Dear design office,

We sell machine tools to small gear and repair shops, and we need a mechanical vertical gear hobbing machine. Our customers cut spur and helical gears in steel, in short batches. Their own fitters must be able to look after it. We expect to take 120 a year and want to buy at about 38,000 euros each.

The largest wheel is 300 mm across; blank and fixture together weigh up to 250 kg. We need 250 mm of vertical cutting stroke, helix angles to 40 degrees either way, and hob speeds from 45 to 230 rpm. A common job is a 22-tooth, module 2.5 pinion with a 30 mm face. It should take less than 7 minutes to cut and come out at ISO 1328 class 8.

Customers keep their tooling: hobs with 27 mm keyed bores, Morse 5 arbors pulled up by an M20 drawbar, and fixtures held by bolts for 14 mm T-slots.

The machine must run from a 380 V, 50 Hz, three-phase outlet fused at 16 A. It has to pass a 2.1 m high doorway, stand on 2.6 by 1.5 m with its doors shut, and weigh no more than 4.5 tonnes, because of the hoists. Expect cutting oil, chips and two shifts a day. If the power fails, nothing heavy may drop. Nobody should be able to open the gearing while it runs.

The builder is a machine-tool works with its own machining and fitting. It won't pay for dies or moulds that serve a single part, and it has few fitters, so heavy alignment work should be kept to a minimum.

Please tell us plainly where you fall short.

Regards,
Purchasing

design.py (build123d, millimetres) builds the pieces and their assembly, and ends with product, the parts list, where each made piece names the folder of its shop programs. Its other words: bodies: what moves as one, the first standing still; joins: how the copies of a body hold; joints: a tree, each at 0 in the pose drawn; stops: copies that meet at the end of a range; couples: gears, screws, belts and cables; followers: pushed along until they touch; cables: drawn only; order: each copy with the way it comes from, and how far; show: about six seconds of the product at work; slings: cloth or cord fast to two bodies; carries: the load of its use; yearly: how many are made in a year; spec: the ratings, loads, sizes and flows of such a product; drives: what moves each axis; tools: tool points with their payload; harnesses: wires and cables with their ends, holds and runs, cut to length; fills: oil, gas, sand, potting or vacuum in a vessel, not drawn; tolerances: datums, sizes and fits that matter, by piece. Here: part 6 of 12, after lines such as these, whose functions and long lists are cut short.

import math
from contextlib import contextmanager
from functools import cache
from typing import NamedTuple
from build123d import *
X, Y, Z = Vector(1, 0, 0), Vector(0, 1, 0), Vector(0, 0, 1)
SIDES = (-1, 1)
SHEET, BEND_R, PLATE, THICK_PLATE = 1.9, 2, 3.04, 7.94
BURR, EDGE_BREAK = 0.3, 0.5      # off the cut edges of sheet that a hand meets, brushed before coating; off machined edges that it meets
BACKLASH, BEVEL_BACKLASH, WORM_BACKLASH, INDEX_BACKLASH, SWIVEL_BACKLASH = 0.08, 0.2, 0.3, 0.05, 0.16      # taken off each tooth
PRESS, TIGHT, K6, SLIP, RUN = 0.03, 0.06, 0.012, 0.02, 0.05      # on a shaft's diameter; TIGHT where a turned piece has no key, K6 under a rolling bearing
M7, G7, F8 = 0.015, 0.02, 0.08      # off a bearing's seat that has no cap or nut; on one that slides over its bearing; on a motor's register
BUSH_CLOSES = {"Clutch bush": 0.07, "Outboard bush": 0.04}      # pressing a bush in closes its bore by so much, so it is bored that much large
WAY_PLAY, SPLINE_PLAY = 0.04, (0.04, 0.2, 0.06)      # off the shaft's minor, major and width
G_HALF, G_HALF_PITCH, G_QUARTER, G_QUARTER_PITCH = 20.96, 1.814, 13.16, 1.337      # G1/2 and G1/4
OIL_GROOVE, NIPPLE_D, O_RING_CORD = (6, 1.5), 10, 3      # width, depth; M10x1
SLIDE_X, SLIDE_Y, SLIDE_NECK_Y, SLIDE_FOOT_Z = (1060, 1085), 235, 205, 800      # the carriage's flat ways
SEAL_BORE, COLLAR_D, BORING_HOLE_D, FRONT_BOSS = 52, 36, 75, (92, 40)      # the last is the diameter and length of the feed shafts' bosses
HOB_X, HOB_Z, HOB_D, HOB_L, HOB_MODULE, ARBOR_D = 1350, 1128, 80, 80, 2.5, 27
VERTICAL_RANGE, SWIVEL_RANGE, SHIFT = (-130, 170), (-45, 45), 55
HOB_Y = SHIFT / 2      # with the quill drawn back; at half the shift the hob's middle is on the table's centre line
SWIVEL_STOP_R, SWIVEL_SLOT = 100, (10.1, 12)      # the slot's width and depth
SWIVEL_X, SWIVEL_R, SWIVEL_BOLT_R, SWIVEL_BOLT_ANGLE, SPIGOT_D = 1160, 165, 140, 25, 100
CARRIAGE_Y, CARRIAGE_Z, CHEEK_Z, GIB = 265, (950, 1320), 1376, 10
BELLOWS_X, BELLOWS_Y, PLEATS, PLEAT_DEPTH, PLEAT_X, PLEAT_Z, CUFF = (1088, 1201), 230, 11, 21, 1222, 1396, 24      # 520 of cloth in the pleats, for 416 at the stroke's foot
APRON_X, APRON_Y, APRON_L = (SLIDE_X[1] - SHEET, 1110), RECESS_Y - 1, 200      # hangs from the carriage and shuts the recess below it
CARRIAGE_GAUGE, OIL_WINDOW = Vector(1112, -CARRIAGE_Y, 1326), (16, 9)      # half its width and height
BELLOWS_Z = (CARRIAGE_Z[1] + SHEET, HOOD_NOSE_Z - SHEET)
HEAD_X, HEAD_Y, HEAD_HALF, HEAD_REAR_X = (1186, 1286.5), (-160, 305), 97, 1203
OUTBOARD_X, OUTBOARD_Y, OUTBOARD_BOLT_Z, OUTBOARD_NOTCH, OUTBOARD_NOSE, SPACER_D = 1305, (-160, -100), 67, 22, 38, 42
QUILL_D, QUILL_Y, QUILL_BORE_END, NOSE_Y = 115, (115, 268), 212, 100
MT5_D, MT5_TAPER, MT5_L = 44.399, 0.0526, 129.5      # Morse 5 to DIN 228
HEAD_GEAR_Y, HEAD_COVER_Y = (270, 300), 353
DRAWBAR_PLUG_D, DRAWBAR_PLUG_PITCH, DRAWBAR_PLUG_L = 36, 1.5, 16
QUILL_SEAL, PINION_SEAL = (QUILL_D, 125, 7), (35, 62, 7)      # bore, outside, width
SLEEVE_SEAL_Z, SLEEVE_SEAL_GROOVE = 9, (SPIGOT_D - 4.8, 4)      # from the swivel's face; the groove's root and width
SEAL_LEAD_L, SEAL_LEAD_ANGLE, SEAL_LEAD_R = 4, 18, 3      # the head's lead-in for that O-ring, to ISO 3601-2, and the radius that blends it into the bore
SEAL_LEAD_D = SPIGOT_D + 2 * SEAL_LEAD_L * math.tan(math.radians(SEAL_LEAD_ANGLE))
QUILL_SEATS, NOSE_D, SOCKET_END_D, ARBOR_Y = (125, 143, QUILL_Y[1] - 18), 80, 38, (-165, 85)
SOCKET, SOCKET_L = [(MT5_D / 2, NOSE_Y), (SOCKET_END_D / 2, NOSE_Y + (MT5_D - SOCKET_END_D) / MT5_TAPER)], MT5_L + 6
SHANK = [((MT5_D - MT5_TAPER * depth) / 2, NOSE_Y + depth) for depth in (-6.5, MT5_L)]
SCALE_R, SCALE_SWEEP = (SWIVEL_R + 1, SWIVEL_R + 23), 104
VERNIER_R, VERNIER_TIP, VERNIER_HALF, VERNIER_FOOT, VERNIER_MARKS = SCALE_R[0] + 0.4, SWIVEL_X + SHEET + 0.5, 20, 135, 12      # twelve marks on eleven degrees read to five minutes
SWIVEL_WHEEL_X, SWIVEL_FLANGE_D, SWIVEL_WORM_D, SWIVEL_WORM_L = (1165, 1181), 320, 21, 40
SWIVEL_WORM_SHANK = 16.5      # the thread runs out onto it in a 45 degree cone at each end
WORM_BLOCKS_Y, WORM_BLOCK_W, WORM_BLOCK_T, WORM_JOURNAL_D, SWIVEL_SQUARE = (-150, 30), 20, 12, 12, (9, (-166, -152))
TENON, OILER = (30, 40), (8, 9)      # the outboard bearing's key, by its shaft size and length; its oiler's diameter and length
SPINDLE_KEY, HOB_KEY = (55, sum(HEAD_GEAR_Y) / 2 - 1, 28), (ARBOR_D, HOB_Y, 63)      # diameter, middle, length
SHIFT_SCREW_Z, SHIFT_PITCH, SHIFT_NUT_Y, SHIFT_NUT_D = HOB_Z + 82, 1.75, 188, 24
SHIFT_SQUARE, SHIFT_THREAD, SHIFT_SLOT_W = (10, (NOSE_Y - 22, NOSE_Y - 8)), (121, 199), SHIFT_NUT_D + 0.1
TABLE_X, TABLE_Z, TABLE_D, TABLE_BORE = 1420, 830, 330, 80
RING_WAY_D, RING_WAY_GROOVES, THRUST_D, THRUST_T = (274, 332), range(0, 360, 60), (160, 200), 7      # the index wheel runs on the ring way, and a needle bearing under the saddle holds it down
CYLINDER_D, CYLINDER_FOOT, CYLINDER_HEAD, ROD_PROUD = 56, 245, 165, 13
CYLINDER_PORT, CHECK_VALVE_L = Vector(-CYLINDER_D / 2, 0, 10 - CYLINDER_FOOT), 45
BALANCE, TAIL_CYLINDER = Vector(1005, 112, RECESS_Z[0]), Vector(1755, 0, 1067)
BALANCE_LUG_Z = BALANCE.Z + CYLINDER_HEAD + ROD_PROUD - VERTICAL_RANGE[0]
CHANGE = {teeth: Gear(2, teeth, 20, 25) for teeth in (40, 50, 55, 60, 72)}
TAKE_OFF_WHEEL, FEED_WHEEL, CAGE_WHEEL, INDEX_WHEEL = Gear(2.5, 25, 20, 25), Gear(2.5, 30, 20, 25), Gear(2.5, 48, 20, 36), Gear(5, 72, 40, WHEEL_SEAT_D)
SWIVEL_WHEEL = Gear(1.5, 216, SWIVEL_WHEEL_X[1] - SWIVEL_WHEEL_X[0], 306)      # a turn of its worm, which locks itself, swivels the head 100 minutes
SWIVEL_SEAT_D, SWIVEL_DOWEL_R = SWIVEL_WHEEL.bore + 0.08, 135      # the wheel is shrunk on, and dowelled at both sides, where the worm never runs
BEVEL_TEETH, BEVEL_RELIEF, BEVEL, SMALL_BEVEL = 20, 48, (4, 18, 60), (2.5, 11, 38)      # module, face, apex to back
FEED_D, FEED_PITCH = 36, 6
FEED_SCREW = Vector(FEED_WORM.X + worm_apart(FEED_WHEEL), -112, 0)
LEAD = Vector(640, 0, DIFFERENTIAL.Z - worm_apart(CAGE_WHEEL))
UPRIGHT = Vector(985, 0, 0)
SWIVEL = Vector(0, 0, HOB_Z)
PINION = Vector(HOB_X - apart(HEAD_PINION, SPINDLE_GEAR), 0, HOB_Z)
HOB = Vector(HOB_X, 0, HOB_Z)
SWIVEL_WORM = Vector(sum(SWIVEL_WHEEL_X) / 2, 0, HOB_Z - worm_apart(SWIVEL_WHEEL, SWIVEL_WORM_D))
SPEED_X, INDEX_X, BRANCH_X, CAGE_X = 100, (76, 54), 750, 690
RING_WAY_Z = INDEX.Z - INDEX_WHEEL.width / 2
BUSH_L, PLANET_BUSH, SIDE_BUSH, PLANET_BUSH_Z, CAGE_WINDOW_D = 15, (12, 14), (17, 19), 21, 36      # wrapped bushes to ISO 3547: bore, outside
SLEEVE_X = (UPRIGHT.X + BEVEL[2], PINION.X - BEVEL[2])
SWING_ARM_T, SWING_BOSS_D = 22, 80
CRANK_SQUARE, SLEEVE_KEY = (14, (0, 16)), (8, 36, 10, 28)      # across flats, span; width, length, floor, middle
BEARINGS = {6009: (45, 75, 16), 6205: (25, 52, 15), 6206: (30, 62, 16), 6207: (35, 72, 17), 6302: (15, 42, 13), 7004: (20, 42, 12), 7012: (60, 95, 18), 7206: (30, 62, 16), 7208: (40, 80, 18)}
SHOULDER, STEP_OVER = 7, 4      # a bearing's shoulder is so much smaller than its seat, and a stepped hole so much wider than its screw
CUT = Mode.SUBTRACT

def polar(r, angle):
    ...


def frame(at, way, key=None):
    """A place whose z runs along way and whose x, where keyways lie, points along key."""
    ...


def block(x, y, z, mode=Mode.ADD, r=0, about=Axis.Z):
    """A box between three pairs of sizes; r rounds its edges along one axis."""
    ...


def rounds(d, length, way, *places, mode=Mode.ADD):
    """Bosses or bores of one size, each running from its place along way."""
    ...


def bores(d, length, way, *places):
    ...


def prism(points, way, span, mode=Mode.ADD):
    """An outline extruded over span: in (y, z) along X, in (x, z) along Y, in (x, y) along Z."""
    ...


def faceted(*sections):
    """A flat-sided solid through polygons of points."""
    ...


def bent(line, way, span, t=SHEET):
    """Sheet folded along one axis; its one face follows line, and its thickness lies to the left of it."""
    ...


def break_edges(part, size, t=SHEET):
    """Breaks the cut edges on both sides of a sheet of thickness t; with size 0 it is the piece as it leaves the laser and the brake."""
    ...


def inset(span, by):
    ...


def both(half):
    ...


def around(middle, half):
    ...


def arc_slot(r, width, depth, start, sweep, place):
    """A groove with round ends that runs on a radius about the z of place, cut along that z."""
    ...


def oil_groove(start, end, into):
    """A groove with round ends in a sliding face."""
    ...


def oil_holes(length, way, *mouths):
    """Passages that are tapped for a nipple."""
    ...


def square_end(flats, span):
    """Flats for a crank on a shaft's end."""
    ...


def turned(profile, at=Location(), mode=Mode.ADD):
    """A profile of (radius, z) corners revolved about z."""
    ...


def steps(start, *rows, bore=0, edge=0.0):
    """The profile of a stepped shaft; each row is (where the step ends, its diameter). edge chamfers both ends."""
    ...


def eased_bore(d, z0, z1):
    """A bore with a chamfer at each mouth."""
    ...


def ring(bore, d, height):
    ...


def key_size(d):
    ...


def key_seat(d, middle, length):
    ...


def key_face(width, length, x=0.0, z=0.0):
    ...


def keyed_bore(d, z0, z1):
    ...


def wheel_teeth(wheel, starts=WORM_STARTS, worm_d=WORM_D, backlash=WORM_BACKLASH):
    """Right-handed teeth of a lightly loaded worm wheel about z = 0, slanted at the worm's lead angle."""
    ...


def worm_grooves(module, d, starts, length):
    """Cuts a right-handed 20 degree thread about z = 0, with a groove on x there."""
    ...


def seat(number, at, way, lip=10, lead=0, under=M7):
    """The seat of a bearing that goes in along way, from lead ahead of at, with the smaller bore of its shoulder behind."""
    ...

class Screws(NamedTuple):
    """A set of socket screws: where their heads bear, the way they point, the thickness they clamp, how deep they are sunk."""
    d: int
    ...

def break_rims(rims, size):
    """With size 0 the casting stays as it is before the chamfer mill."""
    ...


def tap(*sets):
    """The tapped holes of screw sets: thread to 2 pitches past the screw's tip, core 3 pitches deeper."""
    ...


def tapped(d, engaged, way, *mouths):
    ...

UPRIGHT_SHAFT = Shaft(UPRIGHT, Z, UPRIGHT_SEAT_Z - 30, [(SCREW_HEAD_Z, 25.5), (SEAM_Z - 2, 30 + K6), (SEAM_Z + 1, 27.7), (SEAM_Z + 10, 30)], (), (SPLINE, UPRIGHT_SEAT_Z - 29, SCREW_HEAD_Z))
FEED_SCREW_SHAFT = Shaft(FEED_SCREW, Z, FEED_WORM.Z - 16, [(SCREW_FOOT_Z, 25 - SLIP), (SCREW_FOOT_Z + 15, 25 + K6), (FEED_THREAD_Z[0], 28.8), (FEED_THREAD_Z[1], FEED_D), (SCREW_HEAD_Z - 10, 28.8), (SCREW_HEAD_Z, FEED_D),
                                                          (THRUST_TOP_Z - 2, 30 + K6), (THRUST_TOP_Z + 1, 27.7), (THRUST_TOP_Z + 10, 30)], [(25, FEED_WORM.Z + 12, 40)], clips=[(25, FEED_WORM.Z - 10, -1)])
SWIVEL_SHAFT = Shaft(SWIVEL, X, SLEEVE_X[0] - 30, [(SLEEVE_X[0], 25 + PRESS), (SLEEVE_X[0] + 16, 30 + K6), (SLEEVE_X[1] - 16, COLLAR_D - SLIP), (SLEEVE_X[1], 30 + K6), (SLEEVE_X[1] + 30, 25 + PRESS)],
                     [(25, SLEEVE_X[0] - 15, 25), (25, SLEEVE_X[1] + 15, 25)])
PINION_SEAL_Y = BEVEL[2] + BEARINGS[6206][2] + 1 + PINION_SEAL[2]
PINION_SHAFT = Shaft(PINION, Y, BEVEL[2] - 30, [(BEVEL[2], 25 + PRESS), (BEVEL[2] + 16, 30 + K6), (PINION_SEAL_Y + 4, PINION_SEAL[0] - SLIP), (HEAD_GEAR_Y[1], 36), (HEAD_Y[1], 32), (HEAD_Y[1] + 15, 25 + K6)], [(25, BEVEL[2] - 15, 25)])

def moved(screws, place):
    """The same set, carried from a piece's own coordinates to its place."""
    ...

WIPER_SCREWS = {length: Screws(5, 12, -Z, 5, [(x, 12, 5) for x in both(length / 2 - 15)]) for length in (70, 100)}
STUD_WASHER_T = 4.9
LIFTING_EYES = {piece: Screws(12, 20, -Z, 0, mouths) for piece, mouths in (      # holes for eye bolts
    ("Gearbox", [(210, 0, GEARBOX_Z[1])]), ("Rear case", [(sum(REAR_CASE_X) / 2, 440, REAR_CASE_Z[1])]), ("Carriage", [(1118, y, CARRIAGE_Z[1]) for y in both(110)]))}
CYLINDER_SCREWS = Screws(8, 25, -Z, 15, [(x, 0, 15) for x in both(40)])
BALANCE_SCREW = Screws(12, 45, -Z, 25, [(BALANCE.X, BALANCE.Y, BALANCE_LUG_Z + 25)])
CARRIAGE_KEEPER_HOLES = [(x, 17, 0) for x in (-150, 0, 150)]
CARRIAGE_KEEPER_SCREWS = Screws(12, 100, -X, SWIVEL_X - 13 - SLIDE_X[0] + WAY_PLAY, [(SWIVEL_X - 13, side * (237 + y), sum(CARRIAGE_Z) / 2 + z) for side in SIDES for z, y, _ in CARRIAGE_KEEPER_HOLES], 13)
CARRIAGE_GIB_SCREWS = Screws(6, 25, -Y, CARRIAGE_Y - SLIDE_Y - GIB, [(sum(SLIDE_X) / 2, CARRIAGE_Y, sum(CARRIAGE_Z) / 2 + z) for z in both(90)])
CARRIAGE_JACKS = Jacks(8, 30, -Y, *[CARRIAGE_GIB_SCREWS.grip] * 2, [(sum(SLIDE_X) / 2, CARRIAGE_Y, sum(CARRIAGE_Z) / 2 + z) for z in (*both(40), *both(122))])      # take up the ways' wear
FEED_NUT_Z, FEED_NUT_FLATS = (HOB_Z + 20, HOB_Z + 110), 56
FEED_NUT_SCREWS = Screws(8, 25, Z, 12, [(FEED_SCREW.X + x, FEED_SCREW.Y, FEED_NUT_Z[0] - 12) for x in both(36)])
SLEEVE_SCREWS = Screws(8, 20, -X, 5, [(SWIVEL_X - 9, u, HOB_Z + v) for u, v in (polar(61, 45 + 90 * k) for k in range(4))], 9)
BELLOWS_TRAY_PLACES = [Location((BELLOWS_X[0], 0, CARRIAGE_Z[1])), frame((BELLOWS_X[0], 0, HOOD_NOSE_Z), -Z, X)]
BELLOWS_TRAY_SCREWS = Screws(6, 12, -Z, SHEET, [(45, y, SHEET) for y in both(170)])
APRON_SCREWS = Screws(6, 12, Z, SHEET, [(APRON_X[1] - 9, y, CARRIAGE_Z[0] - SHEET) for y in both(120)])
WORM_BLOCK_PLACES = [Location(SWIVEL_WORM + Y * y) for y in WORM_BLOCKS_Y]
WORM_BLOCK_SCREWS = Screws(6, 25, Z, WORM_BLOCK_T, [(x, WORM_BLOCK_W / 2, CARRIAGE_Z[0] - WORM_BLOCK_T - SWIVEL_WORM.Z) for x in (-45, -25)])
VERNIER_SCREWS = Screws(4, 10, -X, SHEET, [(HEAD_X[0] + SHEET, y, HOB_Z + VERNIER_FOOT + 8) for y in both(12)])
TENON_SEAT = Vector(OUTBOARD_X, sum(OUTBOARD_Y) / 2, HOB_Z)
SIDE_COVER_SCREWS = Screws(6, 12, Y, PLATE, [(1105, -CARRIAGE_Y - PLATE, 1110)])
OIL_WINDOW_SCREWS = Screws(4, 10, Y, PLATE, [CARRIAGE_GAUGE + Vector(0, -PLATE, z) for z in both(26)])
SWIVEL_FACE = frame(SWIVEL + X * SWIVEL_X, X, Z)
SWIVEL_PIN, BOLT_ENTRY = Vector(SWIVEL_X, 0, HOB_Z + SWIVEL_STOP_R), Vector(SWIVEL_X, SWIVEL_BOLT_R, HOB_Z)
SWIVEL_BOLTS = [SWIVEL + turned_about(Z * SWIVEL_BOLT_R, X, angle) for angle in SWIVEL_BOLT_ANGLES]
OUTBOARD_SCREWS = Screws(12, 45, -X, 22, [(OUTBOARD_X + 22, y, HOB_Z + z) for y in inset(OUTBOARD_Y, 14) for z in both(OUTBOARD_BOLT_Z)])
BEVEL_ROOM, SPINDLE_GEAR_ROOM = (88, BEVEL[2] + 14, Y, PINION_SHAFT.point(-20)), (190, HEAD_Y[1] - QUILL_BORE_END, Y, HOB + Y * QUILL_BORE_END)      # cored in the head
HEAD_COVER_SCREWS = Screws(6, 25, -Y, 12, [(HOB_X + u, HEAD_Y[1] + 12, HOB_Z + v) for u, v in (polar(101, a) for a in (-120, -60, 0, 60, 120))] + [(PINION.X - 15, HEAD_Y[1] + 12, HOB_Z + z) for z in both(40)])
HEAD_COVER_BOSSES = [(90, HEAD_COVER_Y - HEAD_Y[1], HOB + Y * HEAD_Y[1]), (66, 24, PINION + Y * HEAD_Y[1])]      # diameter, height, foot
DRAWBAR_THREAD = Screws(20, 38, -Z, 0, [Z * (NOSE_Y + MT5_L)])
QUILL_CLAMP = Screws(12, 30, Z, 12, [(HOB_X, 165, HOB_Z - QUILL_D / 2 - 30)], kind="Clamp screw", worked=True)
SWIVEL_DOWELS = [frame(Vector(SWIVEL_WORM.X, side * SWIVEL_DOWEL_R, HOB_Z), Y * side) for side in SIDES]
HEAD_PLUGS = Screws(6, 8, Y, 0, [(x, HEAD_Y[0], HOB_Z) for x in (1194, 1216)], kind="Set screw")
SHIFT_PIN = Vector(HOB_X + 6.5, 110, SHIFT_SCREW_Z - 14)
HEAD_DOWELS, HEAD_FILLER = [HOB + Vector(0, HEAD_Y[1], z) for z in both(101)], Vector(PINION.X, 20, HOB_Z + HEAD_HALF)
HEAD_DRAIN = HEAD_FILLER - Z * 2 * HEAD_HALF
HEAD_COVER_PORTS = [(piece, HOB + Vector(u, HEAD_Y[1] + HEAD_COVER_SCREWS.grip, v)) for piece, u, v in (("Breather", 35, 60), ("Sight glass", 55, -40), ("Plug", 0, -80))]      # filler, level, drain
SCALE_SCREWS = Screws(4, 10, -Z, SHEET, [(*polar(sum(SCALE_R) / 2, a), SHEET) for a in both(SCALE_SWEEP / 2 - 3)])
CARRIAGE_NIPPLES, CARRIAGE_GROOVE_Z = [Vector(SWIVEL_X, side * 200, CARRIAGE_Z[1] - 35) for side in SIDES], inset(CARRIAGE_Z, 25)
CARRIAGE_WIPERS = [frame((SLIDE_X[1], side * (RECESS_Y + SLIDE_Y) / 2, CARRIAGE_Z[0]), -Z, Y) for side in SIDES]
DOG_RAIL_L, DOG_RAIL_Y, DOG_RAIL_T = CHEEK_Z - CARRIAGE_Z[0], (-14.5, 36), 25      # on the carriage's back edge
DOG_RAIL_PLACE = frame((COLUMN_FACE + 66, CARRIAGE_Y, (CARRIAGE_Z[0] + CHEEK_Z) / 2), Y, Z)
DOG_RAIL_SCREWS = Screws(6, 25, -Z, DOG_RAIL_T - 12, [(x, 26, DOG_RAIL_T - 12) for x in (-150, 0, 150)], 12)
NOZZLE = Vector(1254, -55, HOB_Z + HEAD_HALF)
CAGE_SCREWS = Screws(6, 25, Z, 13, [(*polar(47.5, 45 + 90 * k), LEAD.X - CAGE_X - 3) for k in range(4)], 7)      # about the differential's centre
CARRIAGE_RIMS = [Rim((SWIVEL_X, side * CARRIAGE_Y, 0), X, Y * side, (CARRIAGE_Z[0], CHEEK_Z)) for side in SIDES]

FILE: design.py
def make_cage():
    mouth = LEAD.X - CAGE_X + CAGE_WHEEL.width / 2
    with BuildPart() as part:
        turned([(41, mouth), (54, mouth), (54, 56), (18, 56), (18, SMALL_BEVEL[2] + 0.1), (41, SMALL_BEVEL[2] + 0.1)])
        bores(18, 120, X, (-60, 0, 0))
        bores(CAGE_WINDOW_D, 120, Y, (0, -60, 0))      # oil is jetted in, and stands to these windows' sills
        tap(CAGE_SCREWS)
    return part.part


def make_cage_wheel():
    with BuildPart() as part:
        wheel_teeth(CAGE_WHEEL)
        bores(CAGE_WHEEL.bore, 20, Z, (0, 0, -10))
        moved(CAGE_SCREWS, Location((0, 0, CAGE_X - LEAD.X))).clearance()
    return part.part


SWING_REACH, SWING_SLOT, SWING_LUG, SWING_SLIT = {"Swing arm": 160, "Lead swing arm": 230, "Index swing arm": 270}, 80, 76, 3
SWING_CLAMP = Screws(10, 40, -Y, 19.5, [(12 - SWING_LUG, 18, SWING_ARM_T / 2)])
STUD_L, SPACER_BORE = 49.2, 25.2
STUD_HEAD, STUD_SQUARE, STUD_THREAD_L = 14, (17, (0, 8)), 15      # along a stud from its outer end
STUD_JOURNAL = (STUD_HEAD, STUD_HEAD + STUD_L - STUD_WASHER_T)
STUD_NIPPLE_L, STUD_GREASE_Z, STUD_GREASE_D = (8, 13), 36, (4, 3)      # the nipple's thread and its core; the passage along the stud, and across it


T_SLOTS = {10: (10, 16, 8, 9), 12: (12, 19, 8, 8), 14: (14, 23, 14, 9), 18: (18, 30, 18, 12)}      # DIN 650: widths of throat and room, and their depths


def t_slot(size, start, end):
    """A T-slot along x, under the face z = 0, with a round inner end."""
    throat, room, neck, height = T_SLOTS[size]
    for width, top, depth in ((throat, 0, neck), (room, -neck, height)):
        yield Solid.make_box(abs(end - start), width, depth, Plane((min(start, end), -width / 2, top - depth))) + Solid.make_cylinder(width / 2, depth, Plane((start, 0, top - depth)))


def slotted_arm(length):
    with BuildPart() as part:
        with BuildSketch() as plan:
            Circle(SWING_BOSS_D / 2 + 11)
            Rectangle(length, 48, align=(Align.MIN, Align.CENTER))
            Rectangle(SWING_LUG, 36, align=(Align.MAX, Align.CENTER))
            fillet([v for v in plan.vertices() if abs(v.X) < SWING_BOSS_D / 2 + 10 and v.Y], 7)
        extrude(amount=SWING_ARM_T)
        bores(SWING_BOSS_D, SWING_ARM_T, Z, (0, 0, 0))
        block((-SWING_LUG, 0), both(SWING_SLIT / 2), (0, SWING_ARM_T), CUT)
        with Locations((0, 0, SWING_ARM_T)):
            add(list(t_slot(12, SWING_SLOT, length)), mode=CUT)
        SWING_CLAMP._replace(grip=18).clearance()
        bores(10, 36, -Y, *SWING_CLAMP.seats)
    return part.part


def make_swing_arm():
    return slotted_arm(SWING_REACH["Swing arm"])


def make_lead_swing_arm():
    return slotted_arm(SWING_REACH["Lead swing arm"])


def make_index_swing_arm():
    return slotted_arm(SWING_REACH["Index swing arm"])


def make_gear_stud():
    """Screws into its T-nut and clamps a washer on the swing arm; grease goes from a nipple in its end to a groove round its journal, at the middle of the sleeve."""
    shoulder, journal = STUD_JOURNAL[1], 18 - RUN
    with BuildPart() as part:
        turned(steps(0, (STUD_SQUARE[1][1], 22), (STUD_HEAD, 36), (STUD_GREASE_Z - 2, journal), (STUD_GREASE_Z + 2, 16.5), (shoulder, journal), (shoulder + 2.7, 7.7),
                     (shoulder + STUD_WASHER_T + STUD_THREAD_L, 10), edge=0.6))
        square_end(*STUD_SQUARE)
        turned(steps(0, *zip(STUD_NIPPLE_L, (NIPPLE_D, NIPPLE_D - 1))), mode=CUT)
        bores(STUD_GREASE_D[0], STUD_GREASE_Z + 2, Z, (0, 0, 0))
        bores(STUD_GREASE_D[1], journal, X, Z * STUD_GREASE_Z)
    return part.part


def make_gear_sleeve():
    with BuildPart() as part:
        turned(steps(5, (7, 32), (49, 25 - SLIP), bore=18))
        extrude(key_face(*SLEEVE_KEY), 4, X, mode=CUT)
    return part.part


def make_sleeve_key():
    with BuildPart() as part:
        extrude(key_face(*SLEEVE_KEY), 5, X)
    return part.part


def sleeve_spacer(length):
    with BuildPart() as part:
        rounds(40, length, Z, (0, 0, 0))
        keyed_bore(SPACER_BORE, 0, length)
    return part.part


def make_gear_spacer():
    return sleeve_spacer(SHEET)


def make_idler_spacer():      # takes the place of a second gear
    return sleeve_spacer(SHEET + CHANGE[60].width)


def make_stud_washer():
    return ring(10.5, 36, STUD_WASHER_T)


def t_nut(size):
    head, height, total, d = {10: (15, 6, 12, 8), 12: (18, 7, 14, 10), 14: (22, 8, 16, 12)}[size]      # DIN 508
    with BuildPart() as part:
        block(both(head / 2), both(head / 2), (-height, 0))
        block(both(head / 2), both(size / 2 - 0.2), (0, total - height))
        bores(d, total, Z, (0, 0, -height))
    return part.part


def make_cylinder():
    with BuildPart() as part:
        turned(steps(-CYLINDER_FOOT, (CYLINDER_HEAD, CYLINDER_D)))
        block(both(50), both(32), (0, 15), r=10)
        turned(steps(20 - CYLINDER_FOOT, (CYLINDER_HEAD - 35, 40), (CYLINDER_HEAD, 22.1)), mode=CUT)
        bores(G_QUARTER, 13, X, CYLINDER_PORT)
        CYLINDER_SCREWS.clearance()
    return part.part


def make_piston_rod():
    foot = 25 - CYLINDER_FOOT - CYLINDER_HEAD - ROD_PROUD
    with BuildPart() as part:
        turned(steps(foot, (foot + 40, 39.9), (0, 22)))
        bores(12, 25, -Z, (0, 0, 0))
    return part.part


# ---------------------------------------------------------------- carriage and hob head

def ring_slot():
    """The section of the swivel's T-slot 18."""
    throat, room, neck, height = T_SLOTS[18]
    half = [(throat / 2, 0), (throat / 2, -neck), (room / 2, -neck), (room / 2, -neck - height)]
    return [(SWIVEL_BOLT_R + side * r, z) for side in SIDES for r, z in half[::-side]]


def make_carriage(edge=EDGE_BREAK):
    with BuildPart() as part:
        block((SLIDE_X[1], SWIVEL_X), both(CARRIAGE_Y), CARRIAGE_Z)
        for side, guide in ((-1, SLIDE_Y + WAY_PLAY), (1, SLIDE_Y + GIB)):
            block((SLIDE_X[0] - WAY_PLAY, SLIDE_X[1]), (side * guide, side * CARRIAGE_Y), CARRIAGE_Z)
            block((SLIDE_X[1] + 1, SWIVEL_X), (side * (BELLOWS_Y + 7), side * CARRIAGE_Y), (CARRIAGE_Z[1], CHEEK_Z))
        # The bracket in the column's recess, for the sliding bevel, the feed nut and the balance cylinder
        block((UPRIGHT.X - 56, SLIDE_X[1]), both(62), (HOB_Z - 58, HOB_Z + BEVEL[2] + 64), r=20)
        block((UPRIGHT.X + 20, SLIDE_X[1]), both(62), (HOB_Z - 58, HOB_Z + BEVEL[2] + 64))
        block((FEED_SCREW.X - 48, SLIDE_X[1]), (FEED_SCREW.Y - 38, -50), FEED_NUT_Z)
        block((BALANCE.X - 28, SLIDE_X[1]), (50, BALANCE.Y + 28), (BALANCE_LUG_Z, BALANCE_LUG_Z + 25))
        bores(92, BEVEL[2] + 58, Z, UPRIGHT_SHAFT.point(HOB_Z - 58))
        seat(6009, UPRIGHT_SHAFT.point(HOB_Z + BEVEL[2]), Z, 40)
        seat(6009, UPRIGHT_SHAFT.point(HOB_Z + BEVEL[2] + 64), -Z)
        bores(SPIGOT_D, SWIVEL_X - UPRIGHT.X, X, SWIVEL_SHAFT.point(UPRIGHT.X))
        bores(141, 14, -X, SWIVEL_SHAFT.point(SWIVEL_X))
        bores(52, FEED_NUT_Z[1] - FEED_NUT_Z[0], Z, FEED_SCREW_SHAFT.point(FEED_NUT_Z[0]))
        turned(ring_slot(), SWIVEL_FACE, CUT)
        bores(40, sum(T_SLOTS[18][2:]), -X, BOLT_ENTRY)
        bores(10, 20, -X, SWIVEL_PIN)
        for screws in (CARRIAGE_KEEPER_SCREWS, CARRIAGE_GIB_SCREWS, BALANCE_SCREW):
            screws.clearance()
        CARRIAGE_JACKS.holes()
        tap(FEED_NUT_SCREWS, SLEEVE_SCREWS, SIDE_COVER_SCREWS, OIL_WINDOW_SCREWS, moved(BELLOWS_TRAY_SCREWS, BELLOWS_TRAY_PLACES[0]), moved(DOG_RAIL_SCREWS, DOG_RAIL_PLACE), moved(SCALE_SCREWS, SWIVEL_FACE),
            LIFTING_EYES["Carriage"], APRON_SCREWS, *(moved(WIPER_SCREWS[70], p) for p in CARRIAGE_WIPERS), *(moved(WORM_BLOCK_SCREWS, p) for p in WORM_BLOCK_PLACES))
        bores(12, 20, Y, CARRIAGE_GAUGE)
        oil_holes(SWIVEL_X - SLIDE_X[1], -X, *CARRIAGE_NIPPLES)
        for nipple in CARRIAGE_NIPPLES:
            oil_groove(*(Vector(SLIDE_X[1], nipple.Y, z) for z in CARRIAGE_GROOVE_Z), X)
        break_rims(CARRIAGE_RIMS, edge)
    return part.part


def make_carriage_keeper():
    with BuildPart() as part:
        block(both((CARRIAGE_Z[1] - CARRIAGE_Z[0]) / 2), both(28), (0, 20))
        bores(CARRIAGE_KEEPER_SCREWS.d, 20, Z, *CARRIAGE_KEEPER_HOLES)
    return part.part


def gib(length, height, screws):
    """A parallel gib strip about its middle, GIB thick along z."""
    with BuildPart() as part:
        block(both(length / 2), both(height / 2), (0, GIB - WAY_PLAY))
        bores(6, GIB, Z, *((x, 0, 0) for x in both(math.dist(*screws.seats) / 2)))
    return part.part


def make_carriage_gib():
    return gib(CARRIAGE_Z[1] - CARRIAGE_Z[0], SLIDE_X[1] - SLIDE_X[0] - 0.5, CARRIAGE_GIB_SCREWS)


def make_dog_rail():
    throat, room, neck, height = T_SLOTS[10]
    with BuildPart() as part:
        block(both(DOG_RAIL_L / 2), DOG_RAIL_Y, (0, DOG_RAIL_T))
        for width, top, depth in ((throat, DOG_RAIL_T, neck), (room, DOG_RAIL_T - neck, height)):      # T-slot 10
            block(both(DOG_RAIL_L / 2), both(width / 2), (top - depth, top), CUT)
        DOG_RAIL_SCREWS.clearance()
    return part.part


def make_side_cover(edge=BURR):
    with BuildPart() as part:
        block((SLIDE_X[0] - 5, SWIVEL_X - 6), (-CARRIAGE_Y - PLATE, -CARRIAGE_Y), (CARRIAGE_Z[0], CHEEK_Z), r=3, about=Axis.Y)
        block(around(CARRIAGE_GAUGE.X, OIL_WINDOW[0] + 0.5), (-CARRIAGE_Y - PLATE, -CARRIAGE_Y), around(CARRIAGE_GAUGE.Z, OIL_WINDOW[1] + 0.5), CUT, r=2, about=Axis.Y)
        break_edges(part, edge, PLATE)
        SIDE_COVER_SCREWS.clearance()
        OIL_WINDOW_SCREWS.clearance()
    return part.part


def make_oil_window():
    with BuildPart() as part:
        block(*map(both, OIL_WINDOW), (0, 5), r=2)
        rounds(12 + TIGHT, 12, -Z, (0, 0, 0))
    return part.part


def make_feed_nut():
    with BuildPart() as part:
        rounds(92, 12, -Z, (0, 0, 0))
        block(both(46), both(FEED_NUT_FLATS / 2), (-12, 0), Mode.INTERSECT)
        rounds(52 - SLIP, FEED_NUT_Z[1] - FEED_NUT_Z[0], Z, (0, 0, 0))
        bores(FEED_D, 120, Z, (0, 0, -12))
        moved(FEED_NUT_SCREWS, Location(-FEED_SCREW_SHAFT.point(FEED_NUT_Z[0]))).clearance()
    return part.part


def make_swivel_sleeve():
    start, end = (x - SWIVEL_X for x in SLEEVE_X)
    with BuildPart() as part:
        turned(steps(start, (-14, SPIGOT_D - SLIP), (-0.2, 140), (end + 2, SPIGOT_D - RUN)))
        bores(SEAL_BORE, end + 2 - start, Z, Z * start)
        seat(6206, Z * start, Z, 0)
        seat(6206, Z * end, -Z, 0, lead=2)
        root, width = SLEEVE_SEAL_GROOVE
        turned(steps(SLEEVE_SEAL_Z - width / 2, (SLEEVE_SEAL_Z + width / 2, SPIGOT_D), bore=root), mode=CUT)
        moved(SLEEVE_SCREWS, SWIVEL_FACE.inverse()).clearance()
    return part.part


def make_sleeve_seal():
    with BuildPart() as part:
        Torus((SPIGOT_D + SLEEVE_SEAL_GROOVE[0]) / 4, O_RING_CORD / 2)
    return part.part


def scale_ticks():
    """The ends of the marks for each degree of swivel; every fifth is long."""
    return [(polar(SCALE_R[0] + 0.5, a), polar(SCALE_R[0] + (9 if a % 5 == 0 else 5), a)) for a in range(SWIVEL_RANGE[0], SWIVEL_RANGE[1] + 1)]


def make_swivel_scale(edge=BURR):
    with BuildPart() as part:
        with BuildSketch():
            SlotArc(Edge.make_three_point_arc(*(polar(sum(SCALE_R) / 2, f * (SCALE_SWEEP / 2 - 3)) for f in (-1, 0, 1))), SCALE_R[1] - SCALE_R[0])
        extrude(amount=SHEET)
        break_edges(part, edge)
        with BuildSketch(Plane.XY.offset(SHEET)):
            for start, end in scale_ticks():
                with Locations(Location((Vector(start) + Vector(end)) / 2, math.degrees(math.atan2(end[1], end[0])))):
                    Rectangle(math.dist(start, end), 0.2)
        extrude(amount=-0.3, mode=CUT)
        SCALE_SCREWS.clearance()
    return part.part


def vernier_marks():
    """The ends of the vernier's marks; every third is long."""
    across = [VERNIER_R * math.tan(math.radians((k - VERNIER_MARKS / 2) * (VERNIER_MARKS - 1) / VERNIER_MARKS)) for k in range(VERNIER_MARKS + 1)]
    return [((VERNIER_TIP + 0.5, y), (VERNIER_TIP + (9 if k % 3 == 0 else 5), y)) for k, y in enumerate(across)]


def make_vernier():
    heel, top = HEAD_X[0] + SHEET, HOB_Z + VERNIER_R
    with BuildPart() as part:
        bent([(heel, HOB_Z + VERNIER_FOOT), (heel, top), (VERNIER_TIP, top)], Y, both(VERNIER_HALF))
        for (start, y), (end, _) in vernier_marks():
            block((start, end), around(y, 0.1), (top - 0.3, top), CUT)
        VERNIER_SCREWS.clearance()
    return part.part


def make_swivel_wheel():
    with BuildPart() as part:
        wheel_teeth(SWIVEL_WHEEL, 1, SWIVEL_WORM_D, SWIVEL_BACKLASH)
        eased_bore(SWIVEL_WHEEL.bore, *both(SWIVEL_WHEEL.width / 2))
        bores(6, 2 * SWIVEL_R, Y, Y * -SWIVEL_R)
    return part.part


def swivel_worm_blank():
    """The profile that the thread is cut into."""
    tip = SWIVEL_WORM_D + 2 * SWIVEL_WHEEL.module
    return steps(-SWIVEL_WORM_L / 2, (SWIVEL_WORM_L / 2, tip), edge=(tip - SWIVEL_WORM_SHANK) / 2)


def make_swivel_worm():
    front, rear, journal = WORM_BLOCKS_Y[0] + WORM_BLOCK_W + RUN, WORM_BLOCKS_Y[1] - RUN, WORM_JOURNAL_D - RUN
    with BuildPart() as part:
        turned(swivel_worm_blank())
        worm_grooves(SWIVEL_WHEEL.module, SWIVEL_WORM_D, 1, SWIVEL_WORM_L)
        turned(steps(SWIVEL_SQUARE[1][0], (front, journal), (rear, SWIVEL_WORM_SHANK), (WORM_BLOCKS_Y[1] + WORM_BLOCK_W, journal), edge=0.5))
        square_end(*SWIVEL_SQUARE)
    return part.part


def make_worm_block():      # a bearing of the swivel's worm, under the carriage
    top = CARRIAGE_Z[0] - SWIVEL_WORM.Z
    with BuildPart() as part:
        prism([(-53, top - WORM_BLOCK_T), (11, top - WORM_BLOCK_T, 4), (11, 10.5, 6), (-9.5, 10.5, 6), (-9.5, top, 3.3), (-53, top)], Y, (0, WORM_BLOCK_W))
        bores(WORM_JOURNAL_D, WORM_BLOCK_W, Y, (0, 0, 0))
        WORM_BLOCK_SCREWS.clearance()
    return part.part


def make_apron(edge=BURR):
    with BuildPart() as part:
        bent([(APRON_X[1], CARRIAGE_Z[0]), (APRON_X[0], CARRIAGE_Z[0]), (APRON_X[0], CARRIAGE_Z[0] - APRON_L)], Y, both(APRON_Y))
        break_edges(part, edge)
        APRON_SCREWS.clearance()
    return part.part


def make_wiper(length):
    with BuildPart() as part:
        prism([(0, 4), (0, 5), (20, 5), (20, 0), (4, 0)], X, both(length / 2))
        WIPER_SCREWS[length].clearance()
    return part.part


def make_bellows_tray(edge=BURR):
    with BuildPart() as part:
        bent([(-BELLOWS_Y - 5, CUFF), (-BELLOWS_Y - 5, 0), (BELLOWS_Y + 5, 0), (BELLOWS_Y + 5, CUFF)], X, (0, BELLOWS_X[1] - BELLOWS_X[0]))
        break_edges(part, edge)
        BELLOWS_TRAY_SCREWS.clearance()
    return part.part


def make_bellows():
    length, height = BELLOWS_X[1] - BELLOWS_X[0], BELLOWS_Z[1] - BELLOWS_Z[0]

    def fold(z, back, x=length):
        x, y = x - back, BELLOWS_Y - back
        return [(0, -y, z), (x, -y, z), (x, y, z), (0, y, z), (0, y - 4, z), (x - 4, y - 4, z), (x - 4, 4 - y, z), (0, 4 - y, z)]

    first, last = PLEAT_Z - BELLOWS_Z[0], height - CUFF
    folds = [fold(first + k * (last - first) / (2 * PLEATS), PLEAT_DEPTH * (1 - k % 2), PLEAT_X - BELLOWS_X[0]) for k in range(1, 2 * PLEATS)]
    with BuildPart() as part:
        add(faceted(fold(0, 0), fold(first, 0), *folds, fold(last, 0), fold(height, 0)))
    return part.part


def head_end(y0, y1):
    """The outline that the head's gear case and its cover share."""
    rounds(216, y1 - y0, Y, HOB + Y * y0)
    block((HEAD_REAR_X, HOB_X), (y0, y1), around(HOB_Z, 55), r=12, about=Axis.Y)

def make_head():
    with BuildPart() as part:
        turned(steps(0, (SWIVEL_WHEEL_X[1] - SWIVEL_X, SWIVEL_SEAT_D), (HEAD_X[0] - SWIVEL_X, SWIVEL_FLANGE_D)), SWIVEL_FACE)
        block(HEAD_X, both(-HEAD_Y[0]), around(HOB_Z, HEAD_HALF))
        prism([(x, HOB_Z + z, *r) for x, z, *r in ((HEAD_X[0], HEAD_HALF), (OUTBOARD_X, HEAD_HALF), (OUTBOARD_X, -HEAD_HALF), (1228, -105, 120), (HEAD_X[0], -138))], Y, OUTBOARD_Y)
        block((HEAD_REAR_X, HOB_X), (QUILL_Y[0], QUILL_BORE_END), around(HOB_Z, 66))
        rounds(140, QUILL_BORE_END - QUILL_Y[0], Y, HOB + Y * QUILL_Y[0])
        block(around(HOB_X, 24), (NOSE_Y, QUILL_BORE_END), (HOB_Z + 60, HOB_Z + HEAD_HALF))      # for the shift screw
        QUILL_CLAMP.bosses(32, 18)
        head_end(QUILL_BORE_END - 12, HEAD_Y[1])
        # The inside
        spigot_r, mouth_r, depth = SPIGOT_D / 2, SEAL_LEAD_D / 2, PINION.X - SWIVEL_X
        turned([(0, 0), (mouth_r, 0), (spigot_r, SEAL_LEAD_L, SEAL_LEAD_R), (spigot_r, depth), (0, depth)], SWIVEL_FACE, CUT)
        bores(*BEVEL_ROOM)
        bores(BEARINGS[6206][1] - SHOULDER, 6, -Y, PINION_SHAFT.point(BEVEL[2]))
        block((HEAD_X[0], HEAD_X[1] - 22), (HEAD_Y[0] + 20, -SPIGOT_D / 2 - 18), around(HOB_Z, HEAD_HALF - 25), CUT, r=12, about=Axis.X)      # cored out
        bores(44, HEAD_X[0] - SWIVEL_X, X, SWIVEL + Vector(SWIVEL_X, -100, 0))
        bores(BEARINGS[6206][1] - M7, PINION_SEAL_Y - BEVEL[2], Y, PINION_SHAFT.point(BEVEL[2]))
        bores(BEARINGS[6206][1] + 1, HEAD_Y[1] - PINION_SEAL_Y, -Y, PINION_SHAFT.point(HEAD_Y[1]))
        bores(G_HALF, 2 * HEAD_HALF, Z, HEAD_DRAIN)      # and the filler above it
        bores(6, 12, -Y, *HEAD_DOWELS)
        for place in SWIVEL_DOWELS:
            bores(6, 24, Plane(place).z_dir, place.position)
        width, _, depth, _ = key_size(TENON[0])
        extrude(key_face(width, TENON[1]).moved(frame(TENON_SEAT, Y, X)), depth, -X, mode=CUT)
        bores(QUILL_D, QUILL_BORE_END - NOSE_Y, Y, HOB + Y * NOSE_Y)
        bores(*SPINDLE_GEAR_ROOM)
        bores(*QUILL_SEAL[1:], -Y, HOB + Y * QUILL_BORE_END)
        with BuildSketch(Plane.XY.offset(HOB_Z + 50)) as slot:
            with Locations((HOB_X, SHIFT_NUT_Y - SHIFT / 2)):
                SlotCenterToCenter(SHIFT, SHIFT_SLOT_W, rotation=90)
        extrude(slot.sketch, 60, mode=CUT)
        bores(12, 106, Y, (HOB_X, NOSE_Y, SHIFT_SCREW_Z))
        bores(4, 40, Z, SHIFT_PIN)
        arc_slot(SWIVEL_STOP_R, *SWIVEL_SLOT, SWIVEL_RANGE[0], SWIVEL_RANGE[1] - SWIVEL_RANGE[0], SWIVEL_FACE)
        bores(17.5, HEAD_X[0] - SWIVEL_X, X, *(p + X * SWIVEL_X for p in SWIVEL_BOLTS))
        tapped(12, 12, -Z, NOZZLE)
        tap(OUTBOARD_SCREWS, HEAD_COVER_SCREWS, QUILL_CLAMP, HEAD_PLUGS, VERNIER_SCREWS)
    return part.part


def make_head_cover():
    with BuildPart() as part:
        head_end(HEAD_Y[1], HEAD_Y[1] + HEAD_COVER_SCREWS.grip)
        for d, height, foot in HEAD_COVER_BOSSES:
            rounds(d, height, Y, foot)
        bores(76, HEAD_COVER_Y - DRAWBAR_PLUG_L - HEAD_Y[1], Y, HOB + Y * HEAD_Y[1])
        bores(DRAWBAR_PLUG_D, DRAWBAR_PLUG_L, -Y, HOB + Y * HEAD_COVER_Y)      # the drawbar is worked through it, with the head level
        bores(G_HALF, HEAD_COVER_SCREWS.grip, -Y, *(point for _, point in HEAD_COVER_PORTS))
        seat(6205, PINION_SHAFT.point(HEAD_Y[1]), Y, 2, under=-G7)
        HEAD_COVER_SCREWS.clearance()
        bores(6, 12, Y, *HEAD_DOWELS)
    return part.part


def make_outboard_bearing():
    reach_x = OUTBOARD_X - HOB_X
    with BuildPart() as part:
        prism([(reach_x, -HEAD_HALF), (-14, -HEAD_HALF, 10), (OUTBOARD_NOSE, -18, 30), (OUTBOARD_NOSE, 18, 30), (-14, HEAD_HALF, 10), (reach_x, HEAD_HALF)], Y, OUTBOARD_Y)
        for z in both(OUTBOARD_BOLT_Z):
            block((reach_x + OUTBOARD_SCREWS.grip, 40), OUTBOARD_Y, around(z, OUTBOARD_NOTCH / 2), CUT)
        bores(56, OUTBOARD_Y[1] - OUTBOARD_Y[0], Y, Y * OUTBOARD_Y[0])
        width, _, _, depth = key_size(TENON[0])
        block((reach_x, reach_x + depth), OUTBOARD_Y, both(width / 2), CUT)      # slides on the head's key, which keeps the bush on the spindle's axis
        bores(OILER[0], OUTBOARD_NOSE, X, Y * TENON_SEAT.Y)
        moved(OUTBOARD_SCREWS, Location(-HOB)).clearance()
    return part.part


def make_outboard_bush():
    length = OUTBOARD_Y[1] - OUTBOARD_Y[0]
    with BuildPart() as part:
        turned(steps(0, (length, 56 + TIGHT), bore=SPACER_D + BUSH_CLOSES["Outboard bush"], edge=1))
        bores(SPACER_D + 2 * OIL_GROOVE[1], OIL_GROOVE[0], Z, Z * (length - OIL_GROOVE[0]) / 2)
        bores(4, 30, X, Z * length / 2)
    return part.part


def make_quill():
    with BuildPart() as part:
        turned(steps(QUILL_Y[0], (QUILL_Y[1], QUILL_D - 0.03), bore=84, edge=1))
        bores(95, QUILL_SEATS[1] + 18 - QUILL_Y[0], Z, Z * QUILL_Y[0])
        bores(95, 18, Z, Z * QUILL_SEATS[2])
        bores(20, 30, X, (35, 0, SHIFT_NUT_Y))
    return part.part


def make_shift_nut():
    with BuildPart() as part:
        turned(steps(42, (QUILL_D / 2, 20 + PRESS), (HEAD_HALF - 2, SHIFT_NUT_D), edge=0.5))
        bores(12, 40, Y, (0, -20, SHIFT_SCREW_Z - HOB_Z))
    return part.part


def make_shift_screw():
    with BuildPart() as part:
        turned(steps(NOSE_Y - 22, (NOSE_Y - 6, 14), (NOSE_Y - 0.1, 20), (SHIFT_PIN.Y - 2.1, 12 - RUN), (SHIFT_PIN.Y + 2.1, 8.8), (SHIFT_THREAD[0], 12 - RUN), (SHIFT_THREAD[1], 12), (205, 9.5), edge=0.5))
        square_end(*SHIFT_SQUARE)
    return part.part


def make_spindle():
    front, rear, gear = QUILL_SEATS[1] + 18, QUILL_SEATS[2], HEAD_GEAR_Y[1]
    with BuildPart() as part:
        turned(steps(NOSE_Y, (QUILL_SEATS[0] - 2, NOSE_D), (QUILL_SEATS[0], 70), (front, 60 + K6), (rear, 59.5), (QUILL_Y[1] - 0.5, 60 + K6), (gear - 0.5, 55 + PRESS), (gear + 2.5, 47.7), (gear + 13, 50), bore=22, edge=1))
        turned([(0, NOSE_Y), *SOCKET, (SOCKET_END_D / 2, NOSE_Y + SOCKET_L), (0, NOSE_Y + SOCKET_L)], mode=CUT)      # Morse 5 socket
        key_seat(*SPINDLE_KEY)
    return part.part


def make_spindle_spacer():      # ground to set the bearings' preload
    return ring(60.2, 70, QUILL_SEATS[2] - QUILL_SEATS[1] - 18)


def make_hob_arbor():
    with BuildPart() as part:
        turned([*steps(ARBOR_Y[0] - 35, (ARBOR_Y[0] - 3, 24), (ARBOR_Y[0] + 2, 19.6), (ARBOR_Y[1], ARBOR_D - SLIP), (SHANK[0][1], 50))[:-1], *SHANK, (0, NOSE_Y + MT5_L)])      # Morse 5 shank
        key_seat(*HOB_KEY)
        tap(DRAWBAR_THREAD)
    return part.part


def make_inner_spacer():
    return ring(ARBOR_D, SPACER_D - RUN, ARBOR_Y[1] - HOB_Y - HOB_L / 2)


def make_outer_spacer():
    return ring(ARBOR_D, SPACER_D - RUN, HOB_Y - HOB_L / 2 - ARBOR_Y[0])


def make_hob():
    """One right-handed start in twelve rows of teeth, which cut as it turns counter-clockwise about z and are relieved behind their edges."""
    lead, rows, root, slope = math.pi * HOB_MODULE, 12, HOB_D / 2 - 2.5 * HOB_MODULE, math.tan(math.radians(20))
    half = lambda r: lead / 4 - (r - root - 1.25 * HOB_MODULE) * slope
    flank = lambda angle, relief: Wire.make_polygon([(*polar(r - relief, angle), side * half(max(r, root)) + lead * angle / 360) for r, side in ((root - 4, -1), (HOB_D / 2, -1), (HOB_D / 2, 1), (root - 4, 1))])
    tooth, count = Solid.make_loft([flank(0, 2.5), flank(20, 0)], ruled=True), int((HOB_L / 2 - 7) / lead * rows)
    with BuildPart() as part:
        turned(steps(-HOB_L / 2, (4 - HOB_L / 2, 46), (HOB_L / 2 - 4, 2 * root - 5), (HOB_L / 2, 46)))
        add([tooth.rotate(Axis.Z, k * 360 / rows).translate(Z * k * lead / rows) for k in range(-count, count)])
        keyed_bore(ARBOR_D, *both(HOB_L / 2))      # hob bore 27
    return part.part


def make_t_bolt():
    with BuildPart() as part:
        block(both(13), both(13), (-10, 0))
        turned(steps(0, (67, 16), edge=0))
    return part.part


def make_nozzle_cock():
    with BuildPart() as part:
        block(both(14), both(20), (0, 64), r=3)
        rounds(12, 12, -Z, (0, 0, 0))
    return part.part


def make_nozzle_riser():
    with BuildPart() as part:
        rounds(14, 84, Z, (-27, 0, 6))
        rounds(12, 13, X, (-27, 0, 14))
    return part.part


def make_nozzle():
    with BuildPart() as part:
        with BuildLine() as path:
            FilletPolyline((14, 0, 10), (40, 0, 10), (84, 40, 10), (88, 44, -28), radius=12)
        with BuildSketch(Plane.YZ.offset(14)):
            with Locations((0, 10)):
                Circle(5)
                Circle(3.5, mode=CUT)
        sweep(path=path.line)
    return part.part


# ---------------------------------------------------------------- saddle and table

def ring_way_grooves():
    """The ends of the oil grooves across the ring way."""
    return [[Vector(TABLE_X, 0, RING_WAY_Z) + Vector(*polar(d / 2, angle)) for d in inset(RING_WAY_D, -6)] for angle in RING_WAY_GROOVES]
